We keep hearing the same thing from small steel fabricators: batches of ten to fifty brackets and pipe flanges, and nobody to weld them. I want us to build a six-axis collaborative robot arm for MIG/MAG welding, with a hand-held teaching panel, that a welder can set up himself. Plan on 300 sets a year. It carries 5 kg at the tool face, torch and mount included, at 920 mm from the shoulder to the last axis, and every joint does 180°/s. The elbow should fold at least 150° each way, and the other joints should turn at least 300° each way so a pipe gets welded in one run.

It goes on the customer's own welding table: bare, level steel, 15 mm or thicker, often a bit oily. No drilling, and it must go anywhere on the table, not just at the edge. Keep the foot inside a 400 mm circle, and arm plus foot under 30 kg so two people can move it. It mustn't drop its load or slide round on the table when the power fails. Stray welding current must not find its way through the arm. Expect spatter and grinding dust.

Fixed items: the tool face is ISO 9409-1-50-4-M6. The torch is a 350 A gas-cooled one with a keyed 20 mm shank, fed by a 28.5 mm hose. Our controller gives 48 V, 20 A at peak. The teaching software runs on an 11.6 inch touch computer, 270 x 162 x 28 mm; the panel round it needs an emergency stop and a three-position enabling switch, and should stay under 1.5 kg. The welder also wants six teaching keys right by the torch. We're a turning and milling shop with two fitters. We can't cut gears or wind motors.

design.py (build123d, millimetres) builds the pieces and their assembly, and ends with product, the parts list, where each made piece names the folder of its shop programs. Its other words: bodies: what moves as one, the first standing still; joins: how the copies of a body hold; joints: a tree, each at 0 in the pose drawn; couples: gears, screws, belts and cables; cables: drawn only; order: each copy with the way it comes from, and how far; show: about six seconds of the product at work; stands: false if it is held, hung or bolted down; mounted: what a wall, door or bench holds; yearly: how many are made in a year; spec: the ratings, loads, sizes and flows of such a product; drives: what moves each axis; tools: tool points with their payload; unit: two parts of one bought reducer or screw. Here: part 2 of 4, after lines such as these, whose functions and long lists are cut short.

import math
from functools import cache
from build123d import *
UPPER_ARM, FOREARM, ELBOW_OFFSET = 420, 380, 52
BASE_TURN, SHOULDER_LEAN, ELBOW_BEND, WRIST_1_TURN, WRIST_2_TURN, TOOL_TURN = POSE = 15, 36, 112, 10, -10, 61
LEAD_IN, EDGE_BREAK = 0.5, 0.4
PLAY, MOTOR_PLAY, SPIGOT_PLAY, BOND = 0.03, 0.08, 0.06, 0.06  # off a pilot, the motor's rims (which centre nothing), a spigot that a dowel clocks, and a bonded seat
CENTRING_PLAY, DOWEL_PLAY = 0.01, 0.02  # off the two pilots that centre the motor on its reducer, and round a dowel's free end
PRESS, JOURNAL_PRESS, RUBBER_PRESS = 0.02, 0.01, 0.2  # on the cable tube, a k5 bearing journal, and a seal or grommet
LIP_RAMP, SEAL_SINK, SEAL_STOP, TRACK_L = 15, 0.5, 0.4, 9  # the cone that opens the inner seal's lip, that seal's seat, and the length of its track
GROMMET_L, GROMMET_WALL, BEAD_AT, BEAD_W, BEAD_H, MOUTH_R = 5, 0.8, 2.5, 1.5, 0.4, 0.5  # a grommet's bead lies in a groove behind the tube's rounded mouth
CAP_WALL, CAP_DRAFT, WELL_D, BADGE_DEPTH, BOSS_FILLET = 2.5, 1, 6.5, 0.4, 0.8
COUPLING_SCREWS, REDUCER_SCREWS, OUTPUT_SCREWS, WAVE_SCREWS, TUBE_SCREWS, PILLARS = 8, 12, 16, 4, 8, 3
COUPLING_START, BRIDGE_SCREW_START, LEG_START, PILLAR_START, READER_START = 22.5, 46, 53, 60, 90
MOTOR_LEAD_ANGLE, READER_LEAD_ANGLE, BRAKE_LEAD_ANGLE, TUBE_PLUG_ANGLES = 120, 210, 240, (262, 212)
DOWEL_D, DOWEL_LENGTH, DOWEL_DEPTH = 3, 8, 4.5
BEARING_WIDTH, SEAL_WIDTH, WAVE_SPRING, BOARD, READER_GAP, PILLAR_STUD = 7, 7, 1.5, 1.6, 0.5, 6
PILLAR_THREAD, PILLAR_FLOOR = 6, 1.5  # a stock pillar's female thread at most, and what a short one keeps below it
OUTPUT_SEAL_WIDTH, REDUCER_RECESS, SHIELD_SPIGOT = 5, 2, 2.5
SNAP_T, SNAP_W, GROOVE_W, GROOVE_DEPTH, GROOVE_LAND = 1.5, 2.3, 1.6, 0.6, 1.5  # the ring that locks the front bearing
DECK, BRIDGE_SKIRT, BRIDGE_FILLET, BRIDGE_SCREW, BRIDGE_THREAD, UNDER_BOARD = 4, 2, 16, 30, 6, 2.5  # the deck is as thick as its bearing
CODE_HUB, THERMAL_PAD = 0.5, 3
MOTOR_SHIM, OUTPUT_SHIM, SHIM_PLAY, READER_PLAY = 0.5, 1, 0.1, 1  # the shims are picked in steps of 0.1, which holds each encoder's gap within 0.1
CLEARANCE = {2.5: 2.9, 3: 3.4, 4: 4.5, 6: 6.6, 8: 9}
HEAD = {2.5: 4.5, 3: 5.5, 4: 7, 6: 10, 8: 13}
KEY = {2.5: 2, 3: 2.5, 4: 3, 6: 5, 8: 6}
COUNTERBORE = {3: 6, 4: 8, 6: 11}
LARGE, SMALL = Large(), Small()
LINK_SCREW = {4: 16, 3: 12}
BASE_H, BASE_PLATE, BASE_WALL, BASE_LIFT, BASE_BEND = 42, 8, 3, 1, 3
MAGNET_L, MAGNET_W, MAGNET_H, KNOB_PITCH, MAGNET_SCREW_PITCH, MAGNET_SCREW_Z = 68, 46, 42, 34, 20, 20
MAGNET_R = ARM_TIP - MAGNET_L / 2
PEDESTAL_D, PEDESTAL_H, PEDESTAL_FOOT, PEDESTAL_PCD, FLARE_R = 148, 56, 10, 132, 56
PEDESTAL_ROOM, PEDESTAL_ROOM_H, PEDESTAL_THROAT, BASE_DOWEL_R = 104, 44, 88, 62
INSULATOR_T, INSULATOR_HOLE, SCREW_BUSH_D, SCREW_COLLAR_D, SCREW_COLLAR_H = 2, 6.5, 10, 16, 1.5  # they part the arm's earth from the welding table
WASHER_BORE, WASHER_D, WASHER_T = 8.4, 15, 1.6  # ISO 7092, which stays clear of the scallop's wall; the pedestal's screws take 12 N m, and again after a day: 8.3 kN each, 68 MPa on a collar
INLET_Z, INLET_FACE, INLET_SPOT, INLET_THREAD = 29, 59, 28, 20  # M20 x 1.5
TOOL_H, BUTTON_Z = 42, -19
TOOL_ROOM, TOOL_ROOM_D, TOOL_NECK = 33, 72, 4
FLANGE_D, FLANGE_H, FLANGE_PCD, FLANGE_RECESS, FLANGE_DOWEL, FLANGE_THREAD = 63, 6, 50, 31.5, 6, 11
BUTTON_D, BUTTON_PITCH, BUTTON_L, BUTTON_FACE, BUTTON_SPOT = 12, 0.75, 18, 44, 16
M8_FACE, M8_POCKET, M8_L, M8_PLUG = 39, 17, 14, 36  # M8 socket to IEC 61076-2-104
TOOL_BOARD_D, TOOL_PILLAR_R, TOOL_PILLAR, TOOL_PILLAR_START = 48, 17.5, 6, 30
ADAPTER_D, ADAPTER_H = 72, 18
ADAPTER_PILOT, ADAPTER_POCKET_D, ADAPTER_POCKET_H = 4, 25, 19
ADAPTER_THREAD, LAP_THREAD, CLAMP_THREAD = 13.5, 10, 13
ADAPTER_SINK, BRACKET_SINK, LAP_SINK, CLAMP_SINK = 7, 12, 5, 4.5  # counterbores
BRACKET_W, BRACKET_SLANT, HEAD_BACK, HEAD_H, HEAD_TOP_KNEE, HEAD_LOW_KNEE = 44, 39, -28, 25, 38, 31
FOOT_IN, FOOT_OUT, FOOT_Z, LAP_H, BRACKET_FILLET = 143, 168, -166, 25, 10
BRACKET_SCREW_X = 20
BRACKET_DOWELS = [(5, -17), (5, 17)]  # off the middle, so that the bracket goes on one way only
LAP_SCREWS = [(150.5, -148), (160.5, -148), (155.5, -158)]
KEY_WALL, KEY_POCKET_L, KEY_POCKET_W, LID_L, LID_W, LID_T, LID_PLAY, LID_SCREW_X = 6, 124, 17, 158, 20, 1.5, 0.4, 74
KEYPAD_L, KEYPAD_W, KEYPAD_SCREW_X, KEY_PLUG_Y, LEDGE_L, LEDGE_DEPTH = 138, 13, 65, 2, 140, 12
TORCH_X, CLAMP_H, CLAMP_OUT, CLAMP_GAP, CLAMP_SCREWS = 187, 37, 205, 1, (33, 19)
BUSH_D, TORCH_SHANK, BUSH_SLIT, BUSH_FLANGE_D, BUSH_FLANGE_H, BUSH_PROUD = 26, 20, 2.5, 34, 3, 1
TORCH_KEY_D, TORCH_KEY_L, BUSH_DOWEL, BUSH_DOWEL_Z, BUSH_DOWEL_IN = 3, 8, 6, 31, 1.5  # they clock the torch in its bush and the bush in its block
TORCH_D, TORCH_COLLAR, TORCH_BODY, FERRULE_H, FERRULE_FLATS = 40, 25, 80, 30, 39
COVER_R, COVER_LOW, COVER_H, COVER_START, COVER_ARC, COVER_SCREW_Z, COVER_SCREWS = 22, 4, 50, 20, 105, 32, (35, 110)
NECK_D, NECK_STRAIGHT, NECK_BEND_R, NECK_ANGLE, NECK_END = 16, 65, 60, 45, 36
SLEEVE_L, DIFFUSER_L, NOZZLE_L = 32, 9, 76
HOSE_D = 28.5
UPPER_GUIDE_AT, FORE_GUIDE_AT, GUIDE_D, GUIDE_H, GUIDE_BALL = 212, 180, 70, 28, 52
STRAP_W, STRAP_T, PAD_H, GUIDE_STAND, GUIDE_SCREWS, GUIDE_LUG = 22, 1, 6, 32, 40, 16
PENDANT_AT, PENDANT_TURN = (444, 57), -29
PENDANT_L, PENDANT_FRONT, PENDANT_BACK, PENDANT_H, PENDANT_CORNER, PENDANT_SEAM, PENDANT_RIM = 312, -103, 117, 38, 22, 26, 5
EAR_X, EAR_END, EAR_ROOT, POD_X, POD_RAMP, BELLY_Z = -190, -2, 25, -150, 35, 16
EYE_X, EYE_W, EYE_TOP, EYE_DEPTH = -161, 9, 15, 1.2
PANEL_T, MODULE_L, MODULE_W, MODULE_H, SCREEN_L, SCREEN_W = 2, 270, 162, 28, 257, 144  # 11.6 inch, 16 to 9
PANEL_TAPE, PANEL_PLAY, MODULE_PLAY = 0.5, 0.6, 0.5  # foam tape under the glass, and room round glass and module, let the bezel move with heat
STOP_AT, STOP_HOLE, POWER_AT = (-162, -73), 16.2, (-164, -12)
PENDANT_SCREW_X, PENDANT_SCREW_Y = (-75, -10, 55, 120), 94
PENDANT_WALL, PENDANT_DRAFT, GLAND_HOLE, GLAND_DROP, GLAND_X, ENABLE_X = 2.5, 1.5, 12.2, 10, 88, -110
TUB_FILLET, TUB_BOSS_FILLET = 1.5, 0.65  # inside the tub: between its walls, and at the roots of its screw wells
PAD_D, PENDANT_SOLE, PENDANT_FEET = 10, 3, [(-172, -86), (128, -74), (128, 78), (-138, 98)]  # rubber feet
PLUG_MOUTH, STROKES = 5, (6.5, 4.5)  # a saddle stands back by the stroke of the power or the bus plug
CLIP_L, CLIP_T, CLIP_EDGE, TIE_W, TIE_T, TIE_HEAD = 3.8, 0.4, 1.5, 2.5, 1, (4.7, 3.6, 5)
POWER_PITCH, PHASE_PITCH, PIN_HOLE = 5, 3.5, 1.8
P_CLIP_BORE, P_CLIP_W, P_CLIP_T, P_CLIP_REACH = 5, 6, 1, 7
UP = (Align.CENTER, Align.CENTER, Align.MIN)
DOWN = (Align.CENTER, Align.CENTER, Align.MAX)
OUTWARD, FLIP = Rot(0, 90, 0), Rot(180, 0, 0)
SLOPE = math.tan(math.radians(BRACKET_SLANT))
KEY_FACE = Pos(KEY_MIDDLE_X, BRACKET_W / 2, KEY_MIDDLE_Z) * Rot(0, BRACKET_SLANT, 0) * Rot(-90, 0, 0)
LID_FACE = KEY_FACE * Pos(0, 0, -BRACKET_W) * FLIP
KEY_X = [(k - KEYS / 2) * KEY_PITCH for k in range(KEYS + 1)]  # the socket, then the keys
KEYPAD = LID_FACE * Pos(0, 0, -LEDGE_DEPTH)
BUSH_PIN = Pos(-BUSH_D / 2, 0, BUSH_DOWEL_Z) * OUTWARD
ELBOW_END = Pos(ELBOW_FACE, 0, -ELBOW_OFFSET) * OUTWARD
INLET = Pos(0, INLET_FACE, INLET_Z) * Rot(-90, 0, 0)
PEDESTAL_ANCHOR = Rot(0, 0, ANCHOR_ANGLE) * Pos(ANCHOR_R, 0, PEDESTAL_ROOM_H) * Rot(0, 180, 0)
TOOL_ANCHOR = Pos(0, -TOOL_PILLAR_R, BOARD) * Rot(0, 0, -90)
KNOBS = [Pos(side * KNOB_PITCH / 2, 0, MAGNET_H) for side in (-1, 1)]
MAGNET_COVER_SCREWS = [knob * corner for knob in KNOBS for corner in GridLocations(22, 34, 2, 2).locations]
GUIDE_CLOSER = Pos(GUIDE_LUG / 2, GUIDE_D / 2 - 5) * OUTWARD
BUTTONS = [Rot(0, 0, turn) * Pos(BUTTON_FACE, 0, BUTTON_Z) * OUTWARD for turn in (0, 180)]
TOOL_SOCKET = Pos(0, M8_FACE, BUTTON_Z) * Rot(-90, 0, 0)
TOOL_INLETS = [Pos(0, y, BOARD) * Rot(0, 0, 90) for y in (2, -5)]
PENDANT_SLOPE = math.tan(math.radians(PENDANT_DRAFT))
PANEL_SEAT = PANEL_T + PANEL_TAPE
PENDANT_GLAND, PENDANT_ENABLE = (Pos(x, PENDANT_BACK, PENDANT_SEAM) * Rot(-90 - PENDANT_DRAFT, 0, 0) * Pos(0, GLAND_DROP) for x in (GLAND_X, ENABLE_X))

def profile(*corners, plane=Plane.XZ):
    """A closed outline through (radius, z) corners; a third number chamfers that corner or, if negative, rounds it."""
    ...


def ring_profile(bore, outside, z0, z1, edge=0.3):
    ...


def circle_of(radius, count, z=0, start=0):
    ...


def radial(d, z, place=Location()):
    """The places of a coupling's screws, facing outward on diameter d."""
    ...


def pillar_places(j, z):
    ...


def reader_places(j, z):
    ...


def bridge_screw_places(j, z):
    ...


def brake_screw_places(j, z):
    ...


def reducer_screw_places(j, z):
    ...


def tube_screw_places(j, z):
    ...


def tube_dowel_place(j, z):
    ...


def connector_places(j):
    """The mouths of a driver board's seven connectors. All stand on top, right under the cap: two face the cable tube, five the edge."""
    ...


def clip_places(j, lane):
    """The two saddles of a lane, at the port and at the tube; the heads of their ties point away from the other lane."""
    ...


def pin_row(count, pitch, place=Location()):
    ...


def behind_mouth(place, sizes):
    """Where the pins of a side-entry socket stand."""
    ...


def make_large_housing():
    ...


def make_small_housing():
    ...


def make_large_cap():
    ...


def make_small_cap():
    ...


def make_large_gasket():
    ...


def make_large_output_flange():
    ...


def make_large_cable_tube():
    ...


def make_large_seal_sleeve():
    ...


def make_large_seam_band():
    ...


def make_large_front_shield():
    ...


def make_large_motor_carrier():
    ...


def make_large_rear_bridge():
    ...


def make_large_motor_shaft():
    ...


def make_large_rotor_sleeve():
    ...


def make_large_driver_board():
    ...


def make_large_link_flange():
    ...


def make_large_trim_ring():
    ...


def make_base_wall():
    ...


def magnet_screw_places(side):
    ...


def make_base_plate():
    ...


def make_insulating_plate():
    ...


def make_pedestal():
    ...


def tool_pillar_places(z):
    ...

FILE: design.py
def make_tool_board():
    with BuildPart() as part:
        Cylinder(TOOL_BOARD_D / 2, BOARD, align=UP)
        with Locations(tool_pillar_places(0)):
            Hole(1.6)
        with Locations(pin_row(2, POWER_PITCH, TOOL_INLETS[0])):
            Hole(PIN_HOLE / 2)
    return part.part


def make_torch_adapter():
    pilot = (FLANGE_RECESS - PLAY) / 2
    with BuildPart() as part:
        revolve(profile((0, -ADAPTER_H), (ADAPTER_D / 2, -ADAPTER_H, 1), (ADAPTER_D / 2, 0, 1), (pilot, 0), (pilot, ADAPTER_PILOT, LEAD_IN), (0, ADAPTER_PILOT)), Axis.Z)
        with Locations((0, 0, ADAPTER_PILOT)):
            Hole(ADAPTER_POCKET_D / 2, ADAPTER_POCKET_H)
        with Locations([p * FLIP for p in circle_of(FLANGE_PCD / 2, 4, -ADAPTER_H, 45)]):
            CounterBoreHole(CLEARANCE[6] / 2, COUNTERBORE[6] / 2, ADAPTER_SINK)
        with Locations((0, FLANGE_PCD / 2, 0)):
            Hole((FLANGE_DOWEL + DOWEL_PLAY) / 2, 7)
        with Locations(circle_of(BRACKET_SCREW_X, 2, -ADAPTER_H)):
            Hole(3, ADAPTER_THREAD)
        with Locations(bracket_dowel_places(-ADAPTER_H)):
            Hole(DOWEL_D / 2, DOWEL_DEPTH + 1)
    return part.part


def bracket_dowel_places(z):
    return [Pos(x, y, z) for x, y in BRACKET_DOWELS]


def bracket_outline():
    top, low = -ADAPTER_H, -ADAPTER_H - HEAD_H
    return profile((HEAD_BACK, top, -1), (HEAD_BACK, low, -1), (HEAD_LOW_KNEE, low, -BRACKET_FILLET), (FOOT_IN, low - SLOPE * (FOOT_IN - HEAD_LOW_KNEE), -BRACKET_FILLET),
                   (FOOT_IN, FOOT_Z), (FOOT_OUT, FOOT_Z), (FOOT_OUT, top - SLOPE * (FOOT_OUT - HEAD_TOP_KNEE), -BRACKET_FILLET), (HEAD_TOP_KNEE, top, -BRACKET_FILLET))


def make_torch_bracket():
    with BuildPart() as part:
        extrude(bracket_outline(), BRACKET_W / 2, both=True)
        chamfer(part.faces().filter_by(Axis.Y).edges(), EDGE_BREAK)
        with Locations((FOOT_IN, -BRACKET_W / 2, FOOT_Z)):  # half lap for the clamp block
            Box(100, BRACKET_W, LAP_H, align=UP, mode=Mode.SUBTRACT)
        with BuildSketch(Plane(LID_FACE)):
            SlotOverall(KEY_POCKET_L, KEY_POCKET_W)
        extrude(amount=KEY_WALL - BRACKET_W, mode=Mode.SUBTRACT)
        with BuildSketch(Plane(LID_FACE)):  # leaves a ledge for each end of the board
            SlotOverall(LEDGE_L, KEY_POCKET_W)
        extrude(amount=-LEDGE_DEPTH, mode=Mode.SUBTRACT)
        with Locations([KEYPAD * p for p in circle_of(KEYPAD_SCREW_X, 2)]):
            Hole(1.5, 6)
        with BuildSketch(Plane(LID_FACE)):
            SlotOverall(LID_L + LID_PLAY, LID_W + LID_PLAY)
        extrude(amount=-LID_T, mode=Mode.SUBTRACT)
        with Locations([LID_FACE * Pos(x, 0, -LID_T) for x in (-LID_SCREW_X, LID_SCREW_X)]):
            Hole(1.5, 6)
        with Locations(KEY_FACE * Pos(KEY_X[0], 0)):
            Hole(4, KEY_WALL + 1)
        with Locations([KEY_FACE * Pos(x, 0) for x in KEY_X[1:]]):
            Hole(BUTTON_D / 2, KEY_WALL + 1)
        with Locations([Pos(x, 0, -ADAPTER_H - HEAD_H) * FLIP for x in (-BRACKET_SCREW_X, BRACKET_SCREW_X)]):
            CounterBoreHole(CLEARANCE[6] / 2, COUNTERBORE[6] / 2, BRACKET_SINK, HEAD_H)
        with Locations(bracket_dowel_places(-ADAPTER_H)):
            Hole((DOWEL_D + DOWEL_PLAY) / 2, 5)
        with Locations(lap_screw_places(BRACKET_W / 2)):
            CounterBoreHole(CLEARANCE[4] / 2, COUNTERBORE[4] / 2, LAP_SINK, BRACKET_W)
    return part.part


def lap_screw_places(y):
    return [Pos(x, y, z) * Rot(-90, 0, 0) for x, z in LAP_SCREWS]


def clamp_screw_places(x):
    return [Pos(x, a * CLAMP_SCREWS[0] / 2, FOOT_Z + (CLAMP_H + b * CLAMP_SCREWS[1]) / 2) * OUTWARD for a in (-1, 1) for b in (-1, 1)]


def make_keypad_lid():
    with BuildPart() as part:
        with BuildSketch():
            SlotOverall(LID_L, LID_W)
        extrude(amount=LID_T)
        with GridLocations(2 * LID_SCREW_X, 0, 2, 1):
            Hole(CLEARANCE[3] / 2)
    return part.part


def make_keypad_board():
    with BuildPart() as part:
        with BuildSketch():
            SlotOverall(KEYPAD_L, KEYPAD_W)
        extrude(amount=BOARD)
        with Locations(circle_of(KEYPAD_SCREW_X, 2)):
            Hole(1.6)
    return part.part


def make_clamp_block():
    face, half = TORCH_X - CLAMP_GAP / 2, BRACKET_W / 2
    with BuildPart() as part:
        with Locations((FOOT_OUT, -half, FOOT_Z)):
            Box(face - FOOT_OUT, BRACKET_W, CLAMP_H, align=Align.MIN)
        with Locations((FOOT_IN, -half, FOOT_Z)):
            Box(FOOT_OUT - FOOT_IN, half, LAP_H, align=Align.MIN)
        with Locations((TORCH_X, 0, FOOT_Z)):
            Hole(BUSH_D / 2)
        with Locations(lap_screw_places(0)):
            Hole(2, LAP_THREAD)
        with Locations(clamp_screw_places(face)):
            Hole(2, CLAMP_THREAD)
        with Locations(Pos(TORCH_X, 0, FOOT_Z) * BUSH_PIN):
            Hole(DOWEL_D / 2, BUSH_DOWEL + 1)
    return part.part


def make_clamp_cap():
    face = TORCH_X + CLAMP_GAP / 2
    with BuildPart() as part:
        with Locations((face, -BRACKET_W / 2, FOOT_Z)):
            Box(CLAMP_OUT - face, BRACKET_W, CLAMP_H, align=Align.MIN)
        chamfer(part.edges().filter_by(Axis.Z).group_by(Axis.X)[-1], 1)
        with Locations((TORCH_X, 0, FOOT_Z)):
            Hole(BUSH_D / 2)
        with Locations(clamp_screw_places(CLAMP_OUT)):
            CounterBoreHole(CLEARANCE[4] / 2, COUNTERBORE[4] / 2, CLAMP_SINK, 20)
    return part.part


def make_insulating_bush():
    """Its flange lies between the torch's collar and the clamp; its slit lies under the cap, away from the clamp's gaps."""
    bore, r, top = TORCH_SHANK / 2, BUSH_D / 2, CLAMP_H + BUSH_FLANGE_H
    with BuildPart() as part:
        revolve(profile((bore, -BUSH_PROUD, LEAD_IN), (r, -BUSH_PROUD, LEAD_IN), (r, CLAMP_H), (BUSH_FLANGE_D / 2, CLAMP_H), (BUSH_FLANGE_D / 2, top, LEAD_IN), (bore, top, LEAD_IN)), Axis.Z)
        Box(BUSH_FLANGE_D, BUSH_SLIT, 2 * top, align=(Align.MIN, Align.CENTER, Align.CENTER), mode=Mode.SUBTRACT)
        with Locations((0, bore, top)):  # for the torch's round key
            Hole(TORCH_KEY_D / 2, TORCH_KEY_L + 1)
        with Locations(BUSH_PIN):
            Hole(DOWEL_D / 2, BUSH_DOWEL_IN + 0.2)
    return part.part


# Pendant


def pendant_outline(inset, z):
    """A rounded oblong, with an ear at the front left for the stop and power buttons."""
    side = PENDANT_L / 2
    with BuildSketch(Plane.XY.offset(z)) as outline:
        Polygon((side, PENDANT_FRONT), (side, PENDANT_BACK), (-side, PENDANT_BACK), (-side, EAR_ROOT), (EAR_X, EAR_END), (EAR_X, PENDANT_FRONT), align=None)
        fillet(outline.vertices(), PENDANT_CORNER)
        if inset:
            offset(amount=-inset)
    return outline.sketch


def pendant_screw_places(z):
    return [Pos(x, y, z) for x in PENDANT_SCREW_X for y in (-PENDANT_SCREW_Y, PENDANT_SCREW_Y)]


def tub_belly(inset):
    """What the tub's underside keeps: it is bevelled along the front and the right, and ramps down to a full pod under the ear."""
    sole, flare = PENDANT_SOLE - 1, PENDANT_SEAM - BELLY_Z - 1.4 * inset
    with BuildPart() as belly:
        with BuildSketch(Plane.XY.offset(PENDANT_SEAM)):
            with Locations((PENDANT_L / 2 + flare, PENDANT_FRONT - flare)):
                RectangleRounded(2 * PENDANT_L, PENDANT_L, PENDANT_CORNER + flare, align=(Align.MAX, Align.MIN))
        extrude(amount=sole - PENDANT_SEAM, taper=45)
        pod = profile((EAR_X - 1, sole), (POD_X - 2.5 * inset, sole), (POD_X + POD_RAMP - 2.5 * inset, BELLY_Z + 1), (POD_X + 2 * POD_RAMP, PENDANT_SEAM), (EAR_X - 1, PENDANT_SEAM))
        extrude(pod, PENDANT_BACK + 1, both=True)
    return belly.part


def tub_creases(room):
    """The edges under the seam at which two faces meet at an angle."""
    normals = {}
    for face in room.faces():
        for edge in face.edges():
            normals.setdefault(edge, []).append(face.normal_at(edge @ 0.5))
    return [edge for edge, sides in normals.items() if sides[0].get_angle(sides[-1]) > 5 and (edge @ 0.5).Z < PENDANT_SEAM - 1]


@cache
def tub_body(inset):
    """The solid inside the tub's outer face, with its screw wells, or, with inset, the room in it."""
    well_r, well_h = WELL_D / 2 + 0.7 * inset, PENDANT_SEAM - PENDANT_WALL + inset
    with BuildPart() as body:
        extrude(pendant_outline(inset, PENDANT_SEAM), PENDANT_SOLE + inset - PENDANT_SEAM, taper=PENDANT_DRAFT)
        fillet(body.edges().group_by(Axis.Z)[0], 4.5 - inset)
        add(tub_belly(inset), mode=Mode.INTERSECT)
        if inset:
            fillet(tub_creases(body.part), TUB_FILLET)
        with Locations(pendant_screw_places(0)):
            Cone(well_r + well_h * PENDANT_SLOPE, well_r, well_h, align=UP, mode=Mode.SUBTRACT)
        if inset:
            fillet(tub_creases(body.part), TUB_BOSS_FILLET)
        else:  # the square recess in the pod runs out at the sole
            with BuildSketch():
                with Locations((EYE_X, PENDANT_FRONT)):
                    Rectangle(EYE_W, 2 * (EYE_DEPTH + PENDANT_SEAM * PENDANT_SLOPE))
            extrude(amount=EYE_TOP, taper=PENDANT_DRAFT, mode=Mode.SUBTRACT)
    return body.part


def make_pendant_tub():
    with BuildPart() as part:
        add(tub_body(0))
        add(tub_body(PENDANT_WALL), mode=Mode.SUBTRACT)
        with Locations(pendant_screw_places(PENDANT_SEAM)):
            Hole(CLEARANCE[3] / 2, PENDANT_WALL + 1)
        with Locations(PENDANT_GLAND, PENDANT_ENABLE):
            Hole(GLAND_HOLE / 2, PENDANT_WALL + 1)
    return part.part


@cache
def bezel_body():
    """The solid inside the bezel's outer face, with the seat of the cover glass."""
    with BuildPart() as body:
        extrude(pendant_outline(0, PENDANT_SEAM), PENDANT_H - PENDANT_SEAM, taper=PENDANT_DRAFT)
        fillet(body.edges().group_by(Axis.Z)[-1], 3)
        extrude(pendant_outline(PENDANT_RIM - PANEL_PLAY, PENDANT_H), -PANEL_SEAT, mode=Mode.SUBTRACT)
    return body.part


def make_pendant_bezel():
    lip, room = PENDANT_SEAM - 2, PENDANT_H - PANEL_SEAT - PENDANT_WALL - PENDANT_SEAM
    with BuildPart() as part:
        add(bezel_body())
        extrude(pendant_outline(PENDANT_WALL + 0.3, lip), 2)  # locating lip
        extrude(pendant_outline(PENDANT_WALL + 1.5, lip), room + 2, taper=PENDANT_DRAFT, mode=Mode.SUBTRACT)
        fillet(part.edges(Select.LAST).group_by(Axis.Z)[-1], BOSS_FILLET)
        with Locations((0, 0, PENDANT_H)):
            Box(MODULE_L + 2 * MODULE_PLAY, MODULE_W + 2 * MODULE_PLAY, 20, mode=Mode.SUBTRACT)
        with Locations(pendant_screw_places(PENDANT_SEAM)):
            Cone(3.2, 3.2 + room * PENDANT_SLOPE, room, align=UP)
            Hole(1.15, 8)
        with Locations(STOP_AT):
            Hole(STOP_HOLE / 2)
        with Locations(POWER_AT):
            Hole(GLAND_HOLE / 2)
    return part.part


def make_panel_tape():
    """A frame of double-sided acrylic foam tape, which bonds the cover glass into its seat"""
    with BuildPart() as part:
        with BuildSketch():
            add(pendant_outline(PENDANT_RIM, 0))
            Rectangle(MODULE_L + 2 * MODULE_PLAY, MODULE_W + 2 * MODULE_PLAY, mode=Mode.SUBTRACT)
        extrude(amount=PANEL_TAPE)
        with Locations(STOP_AT):
            Hole(STOP_HOLE / 2)
        with Locations(POWER_AT):
            Hole(GLAND_HOLE / 2)
    return part.part


# Bought units of a joint


def roller_track(j, gap):
    """The square path of the crossed rollers."""
    r, z, half = j.output_d / 2, (j.race_z + OUTPUT_SEAL_WIDTH + j.spline_top) / 2, j.m + 0.3 + gap
    return profile((r - half, z), (r, z - half), (r + half, z), (r, z + half))


def flexspline(j):
    """The hat-shaped flexspline with its centring recess, and the outer race of the crossed roller bearing with the seat of its seal."""
    r, race, hat, teeth = j.reducer_d / 2, j.output_d / 2 + 0.3, j.hat_d / 2, j.output_z + 3
    seal, seal_top, floor = j.seal_d / 2, j.race_z + OUTPUT_SEAL_WIDTH, j.shield_z - REDUCER_RECESS
    with BuildPart() as part:
        outline = profile((race, seal_top), (seal, seal_top), (seal, j.race_z, 0.3), (r, j.race_z, LEAD_IN), (r, j.shield_z, LEAD_IN), (j.recess_d / 2, j.shield_z), (j.recess_d / 2, floor),
                          (hat - 0.7, floor), (hat - 0.7, teeth), (hat, teeth), (hat, floor - 0.7), (race, floor - 0.7))
        revolve(outline, Axis.Z)
        revolve(roller_track(j, 0.1), Axis.Z, mode=Mode.SUBTRACT)
        with Locations(reducer_screw_places(j, j.race_z)):
            Hole(CLEARANCE[j.m] / 2)
    return part.part


def circular_spline(j):
    """The rigid ring with the inner race and the rollers."""
    r, bore, end = j.output_d / 2, j.hat_d / 2 + 0.2, j.spline_top
    with BuildPart() as part:
        revolve(profile((j.pilot_d / 2, j.output_z, 0.3), (r, j.output_z, LEAD_IN), (r, end), (bore, end), (bore, j.output_z + 2.5), (j.pilot_d / 2, j.output_z + 2.5)), Axis.Z)
        revolve(roller_track(j, 0), Axis.Z)
        with Locations(circle_of(j.output_pcd / 2, OUTPUT_SCREWS, j.output_z)):
            Hole(j.m / 2, 8)
    return part.part


def wave_generator(j):
    """The oval cam in its thin bearing, drawn round"""
    r, journal, stop = j.hat_d / 2 - 0.8, j.front_bearing[0] / 2, j.seal_z + SEAL_WIDTH
    with BuildPart() as part:
        outline = profile((journal, j.wave_z, 0.3), (r, j.wave_z, LEAD_IN), (r, j.race_z), (journal + 1.8, j.race_z), (journal + 1.8, j.front_bearing_z), (journal + JOURNAL_PRESS, j.front_bearing_z),
                          (journal + JOURNAL_PRESS, j.shaft_z), (j.shaft_bore / 2, j.shaft_z), (j.shaft_bore / 2, j.wave_web_z), (journal - SEAL_STOP, j.wave_web_z),
                          (journal - SEAL_STOP, stop), (journal, stop))
        revolve(outline, Axis.Z)
        with Locations(circle_of(j.wave_pcd / 2, WAVE_SCREWS, j.shaft_z)):
            Hole(CLEARANCE[j.small_m] / 2)
    return part.part


def lip_seal(shaft, seat, back, width):
    """Its closed back lies at the place back; the lip and the open side look along its z, to the grease.
    Drawn free: over the size of its seat, and with the lip under that of its shaft."""
    r, lip = (seat + RUBBER_PRESS) / 2, shaft / 2 - RUBBER_PRESS
    with BuildPart() as part:
        outline = profile((lip + 1, 0), (r, 0, 0.2), (r, width, LEAD_IN), (r - 1.3, width), (r - 1.3, 1.5), (lip + 1.8, 1.5), (lip + 1.8, width), (lip, width), (lip, width - 1))
        revolve(back * outline, Axis.Z)
    return part.part


def output_seal(j):
    return lip_seal(j.output_d, j.seal_d, Pos(0, 0, j.race_z), OUTPUT_SEAL_WIDTH)


def tube_seal(j):
    """Turns with the wave generator, its lip toward the output flange, and keeps the grease from brake and encoders."""
    return lip_seal(j.track_d, j.front_bearing[0], Pos(0, 0, j.seal_z + SEAL_WIDTH) * FLIP, SEAL_WIDTH)

def o_ring(j, bore):
    """Drawn free."""
    with BuildPart() as part:
        Torus((bore + j.cord) / 2, j.cord / 2)
    return part.part


def stator(j):
    r, bore, coil, low, high = j.stator_d / 2, j.stator_bore / 2, j.stator_d / 2 - j.rim, j.stack_z - j.winding, j.stack_top + j.winding
    with BuildPart() as part:
        revolve(profile((bore, j.stack_z), (r, j.stack_z), (r, j.stack_top, 0.3), (bore, j.stack_top)), Axis.Z)
        revolve(ring_profile(j.stator_bore + 2.6, 2 * coil, low, high, 1), Axis.Z)
        with Locations(circle_of(bore, 18, j.stack_z)):  # slot mouths
            Box(2.4, 1.2, j.stack, align=UP, mode=Mode.SUBTRACT)
    return part.part


def rotor(j):
    d = j.stator_bore - 1.2
    with BuildPart() as part:
        revolve(ring_profile(j.rotor_bore, d, j.stack_z - 2, j.stack_top + 2), Axis.Z)
    return part.part


def bearing_ring(sizes, outer, width=BEARING_WIDTH):
    bore, outside = sizes
    race = (outside - bore) / 6
    with BuildPart() as part:
        revolve(ring_profile(bore + 2 * race, outside, 0, width, 0.15 * race) if outer else ring_profile(bore, bore + 2 * race - 0.2, 0, width, 0.15 * race), Axis.Z)
        if outer:  # the seals lie below the faces
            with Locations((0, 0, 0), (0, 0, width)):
                Hole(outside / 2 - race, 0.4)
        with Locations((0, 0, width / 2)):  # the row of balls
            Torus((bore + outside) / 4, 0.9 * race - (0 if outer else 0.05), mode=Mode.SUBTRACT if outer else Mode.ADD)
    return part.part


def snap_ring(j):
    outside = j.front_bearing[1] + 2 * GROOVE_DEPTH
    with BuildPart() as part:
        revolve(ring_profile(outside - 2 * SNAP_W, outside, j.front_bearing_z - SNAP_T, j.front_bearing_z, 0.1), Axis.Z, 340)
    return part.part


def wave_spring(j):
    """Two nested turns. They hold the front bearing on its snap ring against the wave generator's thrust, so that the motor encoder keeps its gap."""
    with BuildPart() as part:
        revolve(ring_profile(j.rear_bearing[1] - 5, j.rear_bearing[1] - 0.4, j.spring_z, j.spring_z + WAVE_SPRING), Axis.Z)
    return part.part


def brake(j):
    """Pressure plate, armature and magnet body, with a notch for the motor's lead."""
    with BuildPart() as part:
        revolve(ring_profile(j.rear_bearing[0] + 4, j.brake_d, j.brake_z, j.brake_z + j.brake_h, LEAD_IN), Axis.Z)
        with Locations((0, 0, j.brake_z + 1.5)):
            Cylinder(j.lead_r - j.lead_hole / 2 - 1, 2.7, align=UP, mode=Mode.SUBTRACT)
        with Locations(brake_screw_places(j, j.brake_z)):
            Hole(CLEARANCE[j.small_m] / 2)
        with BuildSketch(Plane(circle_of(j.lead_r + 5, 1, j.brake_z, MOTOR_LEAD_ANGLE)[0])):
            SlotCenterToCenter(10, j.lead_hole)
        extrude(amount=j.brake_h, mode=Mode.SUBTRACT)
    return part.part


def brake_disc(j):
    with BuildPart() as part:
        with Locations((0, 0, j.brake_z + 1.6)):
            Cylinder(j.lead_r - j.lead_hole / 2 - 1.5, 2.5, align=UP)
        with BuildSketch(Plane.XY.offset(j.brake_z)):
            Circle(j.rear_bearing[0] / 2)
            Rectangle(j.flats + 0.1, j.flats + 0.1, mode=Mode.INTERSECT)
        extrude(amount=j.brake_h, mode=Mode.SUBTRACT)
    return part.part


def code_ring(j, bore, z, hub=0):
    with BuildPart() as part:
        revolve(ring_profile(bore, j.code_d, z, z + j.code_h, 0.2), Axis.Z)
        if hub:
            revolve(ring_profile(bore, bore + 1.8, z, z + j.code_h + hub, 0.2), Axis.Z)
    return part.part


def encoder_reader(j):
    """One plate between the two rings, with a reader on each face. Its three drilled holes locate it; the routed rim stands clear of the bridge."""
    with BuildPart() as part:
        with BuildSketch(Plane.XY.offset(j.reader_z)):
            Circle((j.bridge_bore - READER_PLAY) / 2)
            with PolarLocations(j.pillar_r - 10, PILLARS, READER_START):
                SlotCenterToCenter(20, 8)
            Circle((j.output_shim_d + READER_PLAY) / 2, mode=Mode.SUBTRACT)
        extrude(amount=BOARD)
        with Locations(reader_places(j, j.reader_z)):
            Hole(1.55)
    return part.part


def thermal_pad(j):
    """Drawn free; the board squeezes it by a sixth"""
    with BuildPart() as part:
        Box(*j.pad, THERMAL_PAD, align=UP)
    return part.part


def grommet(j):
    """Cut open with a knife, so that it goes round the harness once the plugs are through. The bore presses the cut shut, and the bead into its groove."""
    r, bead = j.tube_bore / 2 + RUBBER_PRESS, j.tube_bore / 2 + BEAD_H + RUBBER_PRESS / 2
    with BuildPart() as part:
        outline = profile((r - GROMMET_WALL, -GROMMET_L), (r, -GROMMET_L, 0.3), (r, -BEAD_AT - BEAD_W), (bead, -BEAD_AT - BEAD_W / 2), (bead, -BEAD_AT), (r, -BEAD_AT),
                          (r, 0), (r + 1, 0), (r + 1, 1), (r - GROMMET_WALL, 1, -1))
        revolve(outline, Axis.Z, 359)
    return part.part


def connector(sizes, pins=()):
    """A board socket with its keyed plug in it; the plug belongs to the lead, and is drawn as one with the socket"""
    length, width, height = sizes
    with BuildPart() as part:
        Box(length, width, 0.6 * height, align=UP)
        Box(length - 1, width - 1, height, align=UP)
        chamfer(part.edges().filter_by(Axis.Z).group_by(Axis.Y)[0], 0.8)  # the key
        for pin in pins:
            with Locations(pin):
                Cylinder(PIN_HOLE / 2 - 0.12, BOARD + 1, align=DOWN)
    return part.part


def angled_connector(sizes, pins=()):
    """A side-entry socket with its keyed plug, drawn as one; the lead comes in at x = 0"""
    length, width, height = sizes
    with BuildPart() as part:
        with Locations((0.65 * length, 0, 0)):
            Box(0.7 * length, width, height, align=UP)
        chamfer(part.edges().filter_by(Axis.X).group_by(Axis.Z)[-1][0], 0.8)  # the key
        with BuildSketch(Plane.YZ):
            with Locations((0, PLUG_MOUTH)):
                SlotOverall(width - 1.5, 2 * (height - PLUG_MOUTH) - 1)
        extrude(amount=length / 2)
        for pin in pins:
            with Locations(behind_mouth(pin, sizes)):
                Cylinder(PIN_HOLE / 2 - 0.12, BOARD + 1, align=DOWN)
    return part.part


def cable_clip(d):
    """A saddle of bent strip, on which two strands of diameter d lie side by side."""
    top = PLUG_MOUTH - d / 2
    with BuildPart() as part:
        Box(CLIP_L, 2 * d, top, align=UP)
        fillet(part.edges().filter_by(Axis.Y).group_by(Axis.Z)[-1], 1.5 * CLIP_T)
        Box(CLIP_L - 2 * CLIP_T, 2 * d, top - CLIP_T, align=UP, mode=Mode.SUBTRACT)
    return part.part


def cable_tie(d):
    """Closed round the saddle and its two strands once their plug is home."""
    middle = PLUG_MOUTH - CLIP_T / 2
    with BuildPart() as part:
        with BuildSketch(Plane.YZ):
            with Locations((0, middle)):
                RectangleRounded(2 * (d + TIE_T), d + CLIP_T + 2 * TIE_T, TIE_T)
                Rectangle(2 * d, d + CLIP_T, mode=Mode.SUBTRACT)
        extrude(amount=TIE_W / 2, both=True)
        with Locations((0, d + TIE_T / 2, middle)):
            Box(*TIE_HEAD, align=(Align.CENTER, Align.MIN, Align.CENTER))
    return part.part


def p_clip():
    """Its eye lies on z = 0; the screw draws the band tight round the whole harness, which runs along y and is taped there to 0.5 over the bore."""
    r = P_CLIP_BORE / 2 + P_CLIP_T
    with BuildPart() as part:
        with BuildSketch(Plane.XZ):
            Rectangle(P_CLIP_REACH, 2 * P_CLIP_T, align=Align.MIN)
            with Locations((P_CLIP_REACH, r)):
                Circle(r)
                Circle(P_CLIP_BORE / 2, mode=Mode.SUBTRACT)
        extrude(amount=P_CLIP_W / 2, both=True)
        Cylinder(P_CLIP_W / 2, 2 * P_CLIP_T, align=UP)
        Hole(CLEARANCE[3] / 2)
    return part.part


# Standard parts


def cap_screw(m, length):
    with BuildPart() as part:
        revolve(profile((0, -length), (m / 2, -length, 0.12 * m), (m / 2, 0), (HEAD[m] / 2, 0), (HEAD[m] / 2, m, 0.1 * m), (0, m)), Axis.Z)
        extrude(hexagon(KEY[m], m), -0.55 * m, mode=Mode.SUBTRACT)
    return part.part


def countersunk_screw(m, length):
    with BuildPart() as part:
        revolve(profile((0, -length), (m / 2, -length, 0.1 * m), (m / 2, -0.62 * m), (1.12 * m, 0), (0, 0)), Axis.Z)
        extrude(hexagon(KEY[m] - 0.5, 0), -0.44 * m, mode=Mode.SUBTRACT)
    return part.part


def button_screw(m, length):
    with BuildPart() as part:
        with BuildSketch(Plane.XZ):
            with BuildLine():
                Polyline((0.39 * m, 0.55 * m), (0, 0.55 * m), (0, -length), (m / 2, -length), (m / 2, 0), (0.95 * m, 0), (0.95 * m, 0.08 * m))
                RadiusArc((0.95 * m, 0.08 * m), (0.39 * m, 0.55 * m), -m)
            make_face()
        revolve(axis=Axis.Z)
        extrude(hexagon(KEY[m] - 0.5, 0.55 * m), -0.33 * m, mode=Mode.SUBTRACT)
    return part.part


def tapping_screw(length):
    with BuildPart() as part:
        revolve(profile((0, -length), (0.3, -length), (1.45, 2.3 - length), (1.45, 0), (2.75, 0), (2.75, 2.4, -1), (0, 2.4)), Axis.Z)
        extrude(hexagon(2, 2.4), -1.3, mode=Mode.SUBTRACT)
    return part.part


def hexagon(flats, z):
    with BuildSketch(Plane.XY.offset(z)) as outline:
        RegularPolygon(flats / 2, 6, major_radius=False, rotation=30)
    return outline.sketch


def washer(bore, outside, thickness):
    with BuildPart() as part:
        Cylinder(outside / 2, thickness, align=UP)
        Hole(bore / 2)
    return part.part


def dowel(d, length):
    with BuildPart() as part:
        revolve(profile((0, 0), (d / 2, 0, d / 10), (d / 2, length, d / 10), (0, length)), Axis.Z)
    return part.part


def pillar_thread(length):
    return min(length - PILLAR_FLOOR, PILLAR_THREAD)


def pillar(length, stud=PILLAR_STUD):
    with BuildPart() as part:
        extrude(hexagon(5.5, 0), length)
        Cylinder(1.5, stud, align=DOWN)
        with Locations((0, 0, length)):
            Hole(1.5, pillar_thread(length))
    return part.part


# Other bought units


def make_magnet_block():
    """Two switchable magnets in one steel pole block with a vee in its sole, under a screwed cover."""
    with BuildPart() as part:
        Box(MAGNET_L, MAGNET_W, MAGNET_H - 2, align=UP)
        Box(MAGNET_L - 2, MAGNET_W - 2, MAGNET_H, align=UP)
        extrude(profile((-9, 0), (9, 0), (0, 5), plane=Plane.YZ), MAGNET_L, both=True, mode=Mode.SUBTRACT)
        with Locations(KNOBS):
            Hole(4.05, 7)
            with Locations((0, 0, -6)):
                Cylinder(14.1, 28, align=DOWN, mode=Mode.SUBTRACT)
        with Locations(MAGNET_COVER_SCREWS):
            Hole(2, 8)
        with Locations([Pos(-MAGNET_R, 0) * p for p in magnet_screw_places(1) + magnet_screw_places(-1)]):
            Hole(2, BASE_WALL + 7)
    return part.part


def make_magnet_knob():
    """The turning magnet, its stem and its wing."""
    with BuildPart() as part:
        revolve(profile((0, -33.9), (14, -33.9), (14, -6.1), (4, -6.1), (4, 16), (0, 16)), Axis.Z)
        extrude(profile((-6, 13), (6, 13), (15, 19, -2), (15, 26, -2), (-15, 26, -2), (-15, 19, -2)), 4.5, both=True)
    return part.part


def make_screw_bush():
    bore, r, end = 4.1, SCREW_BUSH_D / 2 - 0.1, 0.5 - PEDESTAL_FOOT - INSULATOR_T
    with BuildPart() as part:
        revolve(profile((bore, end), (r, end, 0.3), (r, 0), (SCREW_COLLAR_D / 2, 0), (SCREW_COLLAR_D / 2, SCREW_COLLAR_H), (bore, SCREW_COLLAR_H)), Axis.Z)
    return part.part


def make_base_connector():
    with BuildPart() as part:
        revolve(profile((0, -10), (INLET_THREAD / 2, -10, LEAD_IN), (INLET_THREAD / 2, 0), (13, 0), (13, 5), (11.5, 5), (11.5, 24, LEAD_IN), (9.5, 24), (9.5, 12), (0, 12)), Axis.Z)
        with Locations(circle_of(5.5, 8, 12)):
            Cylinder(1, 8, align=UP)
    return part.part


def make_button():
    with BuildPart() as part:
        revolve(profile((0, -BUTTON_L), (4, -BUTTON_L), (4, -13), (BUTTON_D / 2, -13), (BUTTON_D / 2, 0), (7, 0), (7, 1.6, 0.8), (4.6, 1.6), (4.6, -3), (0, -3)), Axis.Z)
    return part.part


def make_button_plunger():
    with BuildPart() as part:
        revolve(profile((0, -3), (4.5, -3), (4.5, 2, 0.6), (0, 2)), Axis.Z)
    return part.part


def m8_socket(length):
    with BuildPart() as part:
        revolve(profile((0, -length), (3, -length), (3, -8), (4, -8), (4, 0), (5.5, 0), (5.5, 2.5), (4, 2.5), (4, 9), (0, 9)), Axis.Z)
    return part.part


def make_lead_plug():
    with BuildPart() as part:
        revolve(profile((4, 3), (5, 3), (5, 13), (4.2, 13), (4.2, 14), (5, 14), (4.6, 27), (3, M8_PLUG), (0, M8_PLUG), (0, 9), (4, 9)), Axis.Z)
    return part.part


def make_torch_body():
    """From the underside of the clamp: keyed shank, collar and the handle with its switch cover."""
    seat, low, top = CLAMP_H + BUSH_FLANGE_H, CLAMP_H + TORCH_COLLAR, CLAMP_H + TORCH_COLLAR + TORCH_BODY
    with BuildPart() as part:
        outline = profile((4, 0), (TORCH_SHANK / 2, 0, LEAD_IN), (TORCH_SHANK / 2, seat), (15, seat), (15, low), (TORCH_D / 2, low, 2), (TORCH_D / 2, top), (15, top), (15, low + 10), (4, low))
        revolve(outline, Axis.Z)
        with Locations((0, TORCH_SHANK / 2, seat)):  # the key
            Cylinder((TORCH_KEY_D - DOWEL_PLAY) / 2, TORCH_KEY_L, align=DOWN)
        with Locations(circle_of(TORCH_D / 2 + 1, 8, low)):  # grip flats
            Box(4, 20, TORCH_BODY, align=UP, mode=Mode.SUBTRACT)
        cover = ring_profile(TORCH_D - 8, 2 * COVER_R, low + COVER_LOW, low + COVER_LOW + COVER_H, 1)
        revolve(cover.rotate(Axis.Z, COVER_START), Axis.Z, COVER_ARC)
        with Locations([Rot(0, 0, turn) * Pos(COVER_R, 0, low + COVER_SCREW_Z) * OUTWARD for turn in COVER_SCREWS]):  # the heads of its two screws
            Hole(3, 1.5)
            Cylinder(2.2, 1.5, align=DOWN)
            Hole(1, 1)
    return part.part


def make_torch_ferrule():
    with BuildPart() as part:
        revolve(profile((HOSE_D / 2 + 0.2, 0), (20.5, 0, LEAD_IN), (20.5, 13), (19.2, 14), (17.5, FERRULE_H, 1), (HOSE_D / 2 + 0.2, FERRULE_H)), Axis.Z)
        with Locations(circle_of(FERRULE_FLATS / 2 + 2, 8)):  # spanner flats
            Box(4, 20, 14.5, align=UP, mode=Mode.SUBTRACT)
    return part.part


def make_torch_neck():
    with BuildPart() as part:
        with BuildLine(Plane.XZ):
            straight = Line((0, 0), (0, -NECK_STRAIGHT))
            bend = JernArc((0, -NECK_STRAIGHT), (0, -1), NECK_BEND_R, -NECK_ANGLE)
            Line(bend @ 1, bend @ 1 + (bend % 1) * NECK_END)
        with BuildSketch():
            Circle(NECK_D / 2)
            Circle(4, mode=Mode.SUBTRACT)
        sweep()
    return part.part


def make_neck_sleeve():
    with BuildPart() as part:
        revolve(ring_profile(NECK_D + 0.1, NECK_D + 3, -SLEEVE_L, 0, LEAD_IN), Axis.Z)
    return part.part


def make_gas_diffuser():
    with BuildPart() as part:
        revolve(profile((3, 0), (8.5, 0), (8.5, DIFFUSER_L), (7, DIFFUSER_L), (7, 35), (5, 37), (5, 58), (3, 58)), Axis.Z)
        with Locations([p * OUTWARD for p in circle_of(5, 4, 45)]):
            Hole(1, 3)
        with Locations(Pos(0, -8.5, DIFFUSER_L / 2) * Rot(90, 0, 0)):  # the liner's sunk set screw
            Hole(2, 1.5)
    return part.part


def make_contact_tip():
    with BuildPart() as part:
        revolve(profile((0.6, 50), (3, 50), (3, 58), (4, 58), (4, 77), (2.5, DIFFUSER_L + NOZZLE_L), (0.6, DIFFUSER_L + NOZZLE_L)), Axis.Z)
    return part.part


def make_gas_nozzle():
    with BuildPart() as part:
        revolve(profile((7, 0), (9.5, 0), (9.5, 26), (11.5, 29), (11.5, 42), (10.5, 44), (10.5, 68), (9, NOZZLE_L), (7.5, NOZZLE_L), (8.5, 66), (8.5, 30), (7, 26)), Axis.Z)
        with Locations(circle_of(11.8, 8, 26)):  # grip flats
            Box(2, 10, 18, align=UP, mode=Mode.SUBTRACT)
    return part.part


def band_clamp(d):
    """A stainless strap with a T-bolt on one side and a mounting pad on the other."""
    r = d / 2
    with BuildPart() as part:
        Cylinder(r + STRAP_T, STRAP_W)
        with Locations((r, 0, 0)):
            Box(2 * PAD_H, 22, GUIDE_SCREWS + 12)
        with Locations((-r - 2, 13, 0), (-r - 2, -13, 0)):
            Cylinder(5.5, STRAP_W)
        with Locations(Pos(-r - 4, 5, 0) * Rot(90, 0, 0)):
            Cylinder(2.5, 62)
            with Locations((0, 0, 26)):
                Cylinder(4.5, 8)
        Hole(r)
        with Locations(guide_screw_places(r + PAD_H)):
            Hole(2, PAD_H + 1)
    return part.part


def guide_screw_places(x):
    return [Pos(x, 0, side * GUIDE_SCREWS / 2) * OUTWARD for side in (-1, 1)]


def make_hose_holder():
    r, half = GUIDE_D / 2, GUIDE_H / 2
    with BuildPart() as part:
        revolve(profile((0, -half), (r, -half, 1), (r, 4 - half), (r - 2, 4 - half), (r - 2, half - 4), (r, half - 4), (r, half, 1), (0, half)), Axis.Z)
        with Locations((2.5 - GUIDE_STAND, 0, 0)):
            Box(5, 22, GUIDE_SCREWS + 12)
        with Locations((8 - GUIDE_STAND, 0, 0)):
            Box(16, 44, GUIDE_H - 2)
        split(bisect_by=Plane.YZ.offset(-GUIDE_STAND))
        with Locations((r - 3, 0, 0)):  # the latch and its two windows
            Box(9, 28, 16)
        with Locations((r + 1.5, -6.5, 0), (r + 1.5, 6.5, 0)):
            Box(5, 10, 9, mode=Mode.SUBTRACT)
        with Locations((0, r - 5, 0)):  # the lug and the pocket of the screw that closes the two halves
            Box(GUIDE_LUG, 9, GUIDE_H - 2)
        with Locations(GUIDE_CLOSER):
            Box(GUIDE_H - 10, 10, r, align=UP, mode=Mode.SUBTRACT)
            Hole(2, 12)
        with Locations((0, -r, 0), (0, r, 0)):  # their seam
            Box(0.6, 5, GUIDE_H, mode=Mode.SUBTRACT)
        Sphere(GUIDE_BALL / 2, mode=Mode.SUBTRACT)
        with Locations(guide_screw_places(-GUIDE_STAND)):
            Hole(CLEARANCE[4] / 2, 6)
    return part.part


def make_hose_ball():
    with BuildPart() as part:
        Sphere(GUIDE_BALL / 2 - 0.1)
        Box(GUIDE_BALL, GUIDE_BALL, GUIDE_H - 4, mode=Mode.INTERSECT)
        Hole(HOSE_D / 2 + 1.5)
    return part.part


def make_touch_panel():
    """The cover glass, with the panel computer behind it."""
    with BuildPart() as part:
        extrude(pendant_outline(PENDANT_RIM, PENDANT_H), -PANEL_T)
        with Locations((0, 0, PENDANT_H)):
            Box(MODULE_L, MODULE_W, MODULE_H, align=DOWN)
            Box(SCREEN_L + 3, SCREEN_W + 3, 1, align=DOWN, mode=Mode.SUBTRACT)
        with Locations(STOP_AT):
            Hole(STOP_HOLE / 2)
        with Locations(POWER_AT):
            Hole(GLAND_HOLE / 2)
    return part.part


def make_screen():
    with BuildPart() as part:
        Box(SCREEN_L, SCREEN_W, 1, align=DOWN)
    return part.part


def make_enabling_key():
    """Lies under the forefinger of the hand that holds the pendant's left end"""
    with BuildPart() as part:
        revolve(profile((0, -3), (4.5, -3), (4.5, 6.5), (8, 6.5), (8, 10, -2), (0, 10)), Axis.Z)
    return part.part


def make_pendant_foot():
    with BuildPart() as part:
        Cone(0.42 * PAD_D, PAD_D / 2, PENDANT_SOLE, align=DOWN)
    return part.part


def make_stop_switch():
    """The contact block, its barrel and the yellow guard collar."""
    with BuildPart() as part:
        revolve(profile((0, -27), (7.5, -27), (8, -12), (8, 0), (21, 0), (19, 24, -1), (16.5, 24), (16.5, 4), (5, 4), (5, -6), (0, -6)), Axis.Z)
        with BuildSketch(Plane.XZ):
            with Locations((0, 24)):
                RectangleRounded(18, 28, 6)
        extrude(amount=25, both=True, mode=Mode.SUBTRACT)
    return part.part


def make_stop_button():
    with BuildPart() as part:
        revolve(profile((0, -2), (4.95, -2), (4.95, 13), (15, 13), (15, 23, -4), (0, 23)), Axis.Z)
    return part.part


def panel_nut(m, flats):
    with BuildPart() as part:
        extrude(hexagon(flats, 0), -4)
        Hole(m / 2)
    return part.part


def make_pendant_gland():
    with BuildPart() as part:
        revolve(profile((0, -8), (6, -8), (6, 5.5), (8.4, 5.5), (8.4, 22, -4), (0, 22)), Axis.Z)
        extrude(hexagon(15, 0), 3.5)
        Hole(3.25)
    return part.part


def make_workpiece():
    """A pipe stub on its flange, with the first bead laid."""
    with BuildPart() as part:
        revolve(profile((26.5, 0), (72, 0), (72, 10, 1), (30, 10, 5), (30, 190), (26.5, 190)), Axis.Z)
    return part.part


# Places. Each joint has the frame of its housing and, on the same axis, that of its output.
BASE = Rot(0, 0, BASE_TURN)
ARMS = [BASE * Rot(0, 0, turn) for turn in (0, 120, 240)]
MAGNETS = [arm * Pos(MAGNET_R, 0) for arm in ARMS]
PEDESTAL = BASE * Pos(0, 0, BASE_H + INSULATOR_T)
OUTPUT_1 = PEDESTAL * Pos(0, 0, PEDESTAL_H)
JOINT_1 = OUTPUT_1 * Rot(0, 0, -BASE_TURN)
OUTPUT_2 = JOINT_1 * LARGE.port
JOINT_2 = OUTPUT_2 * Rot(0, 0, 180 - SHOULDER_LEAN)
JOINT_3 = JOINT_2 * Pos(UPPER_ARM, 0) * Rot(0, 0, 180)
OUTPUT_3 = JOINT_3 * Rot(0, 0, 180 + ELBOW_BEND)
JOINT_4 = OUTPUT_3 * Pos(FOREARM, 0, SMALL.port_z - ELBOW_OFFSET) * Rot(0, 180, 0)
OUTPUT_4 = JOINT_4 * Rot(0, 0, 180 + WRIST_1_TURN)
JOINT_5 = OUTPUT_4 * SMALL.port.inverse()
OUTPUT_5 = JOINT_5 * Rot(0, 0, WRIST_2_TURN - 90)
JOINT_6 = OUTPUT_5 * SMALL.port.inverse()
OUTPUT_6 = JOINT_6 * Rot(0, 0, TOOL_TURN)
HOUSINGS = {LARGE: [JOINT_1, JOINT_2, JOINT_3], SMALL: [JOINT_4, JOINT_5, JOINT_6]}
OUTPUTS = {LARGE: [OUTPUT_1, OUTPUT_2, OUTPUT_3], SMALL: [OUTPUT_4, OUTPUT_5, OUTPUT_6]}
LINK_ENDS = {LARGE: [JOINT_2 * LARGE.port, JOINT_3 * LARGE.port], SMALL: [JOINT_4 * SMALL.port]}
COUPLINGS = {j: OUTPUTS[j] + LINK_ENDS[j] for j in (LARGE, SMALL)}
FORE_START = OUTPUT_3 * ELBOW_END
UPPER_STRAP = JOINT_2 * Pos(UPPER_GUIDE_AT, 0, LARGE.port_z) * OUTWARD * Rot(0, 0, 96)
FORE_STRAP = OUTPUT_3 * Pos(FORE_GUIDE_AT, 0, -ELBOW_OFFSET) * OUTWARD * Rot(0, 0, 180)
GUIDES = [UPPER_STRAP * Pos(LARGE.link_d / 2 + PAD_H + GUIDE_STAND, 0), FORE_STRAP * Pos(SMALL.link_d / 2 + PAD_H + GUIDE_STAND, 0)]
BALLS = [GUIDES[0] * Rot(20, 0, 0), GUIDES[1] * Rot(-30, 0, 0)]
TOOL_BOARD = OUTPUT_6 * Pos(0, 0, TOOL_PILLAR - TOOL_ROOM)
ANCHORS = [PEDESTAL * PEDESTAL_ANCHOR, TOOL_BOARD * TOOL_ANCHOR]
TOOL = OUTPUT_6 * Pos(0, 0, -TOOL_H - FLANGE_H)
KEY_PLACES = [OUTPUT_6 * p for p in BUTTONS] + [TOOL * KEY_FACE * Pos(x, 0) for x in KEY_X[1:]]
LEAD_ENDS = [OUTPUT_6 * TOOL_SOCKET, TOOL * KEY_FACE * Pos(KEY_X[0], 0)]
TORCH = TOOL * Pos(TORCH_X, 0, FOOT_Z)
FERRULE = TORCH * Pos(0, 0, CLAMP_H + TORCH_COLLAR + TORCH_BODY)
NECK_TIP = TORCH * Pos(-NECK_BEND_R, 0, -NECK_STRAIGHT) * Rot(0, NECK_ANGLE, 0) * Pos(NECK_BEND_R, 0, -NECK_END) * FLIP
PENDANT = Pos(*PENDANT_AT) * Rot(0, 0, PENDANT_TURN)
STOP = PENDANT * Pos(*STOP_AT, PENDANT_H) * Rot(0, 0, 60)
POWER, ENABLE = PENDANT * Pos(*POWER_AT, PENDANT_H), PENDANT * PENDANT_ENABLE
WORKPIECE = Pos(170, -385)


def at(frames, piece, places=(Location(),)):
    """A copy of the piece at each of the places in each of the frames."""
    return [frame * place * piece for frame in frames for place in places]


def level(z):
    return [Pos(0, 0, z)]


def on_boards(*names):
    """The places of these connectors on all six driver boards."""
    return [frame * connector_places(j)[name] for j in (LARGE, SMALL) for frame in HOUSINGS[j] for name in names]


POWER_CLIPS, BUS_CLIPS = ([frame * place for j in (LARGE, SMALL) for frame in HOUSINGS[j] for place in clip_places(j, lane)] for lane in (0, 1))
TRUNK_ENDS = 5  # so many power saddles have the heavy pair, which ends at the third joint's port

if __name__ == "__main__":
    L, S = LARGE, SMALL
    assembly = Compound(children=[
        BASE * Pos(0, 0, BASE_H - BASE_PLATE) * make_base_plate(),  # Base plate-1
        *at(ARMS, make_base_wall()),  # Base wall
        *at(MAGNETS, make_magnet_block()),  # Magnet block
        *at(MAGNETS, make_magnet_knob(), [p * Rot(0, 0, 90) for p in KNOBS]),  # Magnet knob
        *at(MAGNETS, button_screw(4, 8), MAGNET_COVER_SCREWS),  # Magnet cover screw
        *at(ARMS, button_screw(4, 8), magnet_screw_places(1) + magnet_screw_places(-1)),  # Magnet screw
        *at([BASE], dowel(6 - PLAY, 14), circle_of(BASE_DOWEL_R, 2, BASE_H - 6, 90)),  # Base dowel
        BASE * Pos(0, 0, BASE_H) * make_insulating_plate(),  # Insulating plate-1
        PEDESTAL * make_pedestal(),  # Pedestal-1
        *at([PEDESTAL], make_screw_bush(), circle_of(PEDESTAL_PCD / 2, 4, PEDESTAL_FOOT, 45)),  # Screw bush
        *at([PEDESTAL], washer(WASHER_BORE, WASHER_D, WASHER_T), circle_of(PEDESTAL_PCD / 2, 4, PEDESTAL_FOOT + SCREW_COLLAR_H, 45)),  # Pedestal washer
        *at([PEDESTAL], cap_screw(8, 25), circle_of(PEDESTAL_PCD / 2, 4, PEDESTAL_FOOT + SCREW_COLLAR_H + WASHER_T, 45)),  # Pedestal screw
        PEDESTAL * INLET * make_base_connector(),  # Base connector-1
        *at(HOUSINGS[L], make_large_housing()),  # Large housing
        *at(HOUSINGS[L], make_large_cap()),  # Large cap
        *at(HOUSINGS[L], make_large_gasket(), [L.seam.location]),  # Large gasket
        *at(HOUSINGS[L], cap_screw(3, L.cap_screw), pillar_places(L, L.well_z + CAP_WALL)),  # Large cap screw
        *at(HOUSINGS[L], make_large_motor_carrier()),  # Large motor carrier
        *at(HOUSINGS[L], make_large_front_shield()),  # Large front shield
        *at(HOUSINGS[L], stator(L)),  # Large stator
        *at(HOUSINGS[L], rotor(L)),  # Large rotor
        *at(HOUSINGS[L], make_large_motor_shaft()),  # Large motor shaft
        *at(HOUSINGS[L], make_large_rotor_sleeve()),  # Large rotor sleeve
        *at(HOUSINGS[L], bearing_ring(L.front_bearing, False), level(L.front_bearing_z)),  # Large front inner ring
        *at(HOUSINGS[L], bearing_ring(L.front_bearing, True), level(L.front_bearing_z)),  # Large front outer ring
        *at(HOUSINGS[L], snap_ring(L)),  # Large snap ring
        *at(HOUSINGS[L], bearing_ring(L.rear_bearing, False), level(L.rear_bearing_z)),  # Large rear inner ring
        *at(HOUSINGS[L], bearing_ring(L.rear_bearing, True), level(L.rear_bearing_z)),  # Large rear outer ring
        *at(HOUSINGS[L], wave_spring(L)),  # Large wave washer
        *at(HOUSINGS[L], flexspline(L)),  # Large flexspline
        *at(OUTPUTS[L], circular_spline(L)),  # Large circular spline
        *at(HOUSINGS[L], wave_generator(L)),  # Large wave generator
        *at(HOUSINGS[L], cap_screw(L.m, L.reducer_screw), [p * FLIP for p in reducer_screw_places(L, L.race_z)]),  # Large reducer screw
        *at(HOUSINGS[L], cap_screw(L.small_m, 10), [p * FLIP for p in circle_of(L.wave_pcd / 2, WAVE_SCREWS, L.wave_web_z)]),  # Large shaft screw
        *at(HOUSINGS[L], output_seal(L)),  # Large lip seal
        *at(HOUSINGS[L], tube_seal(L)),  # Large inner lip seal
        *at(OUTPUTS[L], make_large_output_flange()),  # Large output flange
        *at(OUTPUTS[L], cap_screw(L.m, L.output_screw), [p * FLIP for p in circle_of(L.output_pcd / 2, OUTPUT_SCREWS, L.nose_z)]),  # Large output screw
        *at(OUTPUTS[L], make_large_cable_tube()),  # Large cable tube
        *at(OUTPUTS[L], make_large_seal_sleeve()),  # Large seal sleeve
        *at(OUTPUTS[L], o_ring(L, L.flange_o_ring), level(L.output_z - L.o_ring_sink)),  # Large flange O-ring
        *at(HOUSINGS[L], o_ring(L, L.shield_o_ring), level(L.shield_z + L.o_ring_sink)),  # Large shield O-ring
        *at(OUTPUTS[L], grommet(L), L.tube_ends),  # Large grommet
        JOINT_1 * brake(L),  # Base brake-1
        JOINT_1 * brake_disc(L),  # Base brake disc-1
        *at(HOUSINGS[L][1:], brake(L)),  # Large brake
        *at(HOUSINGS[L][1:], brake_disc(L)),  # Large brake disc
        *at(HOUSINGS[L], cap_screw(L.small_m, L.brake_screw), brake_screw_places(L, L.brake_z + L.brake_h)),  # Large brake screw
        *at(HOUSINGS[L], code_ring(L, L.code_seat, L.motor_ring_z)),  # Large motor encoder ring
        *at(OUTPUTS[L], code_ring(L, L.tube_bearing[0] + JOURNAL_PRESS + PLAY, L.output_ring_z, CODE_HUB)),  # Large output encoder ring
        *at(HOUSINGS[L], washer(L.code_seat + SHIM_PLAY, L.motor_shim_d, MOTOR_SHIM), level(L.motor_ring_z - MOTOR_SHIM)),  # Large motor shim
        *at(OUTPUTS[L], washer(L.tube_bearing[0] + SHIM_PLAY, L.output_shim_d, OUTPUT_SHIM), level(L.output_ring_z - OUTPUT_SHIM)),  # Large output shim
        *at(HOUSINGS[L], encoder_reader(L)),  # Large encoder reader

        *at(HOUSINGS[L], pillar(L.pillars[0]), reader_places(L, L.brake_z)),  # Large reader pillar
        *at(HOUSINGS[L], cap_screw(3, 6), reader_places(L, L.reader_z + BOARD)),  # Large reader screw
        *at(OUTPUTS[L], bearing_ring(L.tube_bearing, False, DECK), level(L.deck_z)),  # Large tube inner ring
        *at(HOUSINGS[L], bearing_ring(L.tube_bearing, True, DECK), level(L.deck_z)),  # Large tube outer ring
        *at(HOUSINGS[L], make_large_rear_bridge()),  # Large rear bridge
        *at(HOUSINGS[L], cap_screw(3, BRIDGE_SCREW), bridge_screw_places(L, L.bridge_screw_z)),  # Large bridge screw
        *at(HOUSINGS[L], thermal_pad(L), [L.pad_place]),  # Large thermal pad
        *at(HOUSINGS[L], pillar(L.pillars[1]), pillar_places(L, L.board_top)),  # Large cap pillar
        *at(HOUSINGS[L], make_large_driver_board(), level(L.board_z)),  # Large driver board
        *at(COUPLINGS[L], dowel(DOWEL_D, DOWEL_LENGTH), [Pos(L.dowel_r, 0, L.spigot_h - DOWEL_DEPTH)]),  # Large coupling dowel
        *at(COUPLINGS[L], countersunk_screw(L.m, L.coupling_screw), radial(L.band_seat, L.coupling_z)),  # Large coupling screw
        *at(COUPLINGS[L], make_large_seam_band(), level(L.ring_h)),  # Large seam band
        *at(LINK_ENDS[L], make_large_link_flange()),  # Large link flange
        *at(LINK_ENDS[L], make_large_trim_ring()),  # Large trim ring
        *at(LINK_ENDS[L], dowel(DOWEL_D, DOWEL_LENGTH), [tube_dowel_place(L, L.link_flange_h + DOWEL_DEPTH) * FLIP]),  # Large tube dowel
        *at(LINK_ENDS[L], cap_screw(L.m, LINK_SCREW[L.m]), [p * FLIP for p in tube_screw_places(L, L.link_flange_h - L.link_web)]),  # Large tube screw
        *at(HOUSINGS[S], make_small_housing()),  # Small housing
        *at(HOUSINGS[S], make_small_cap()),  # Small cap
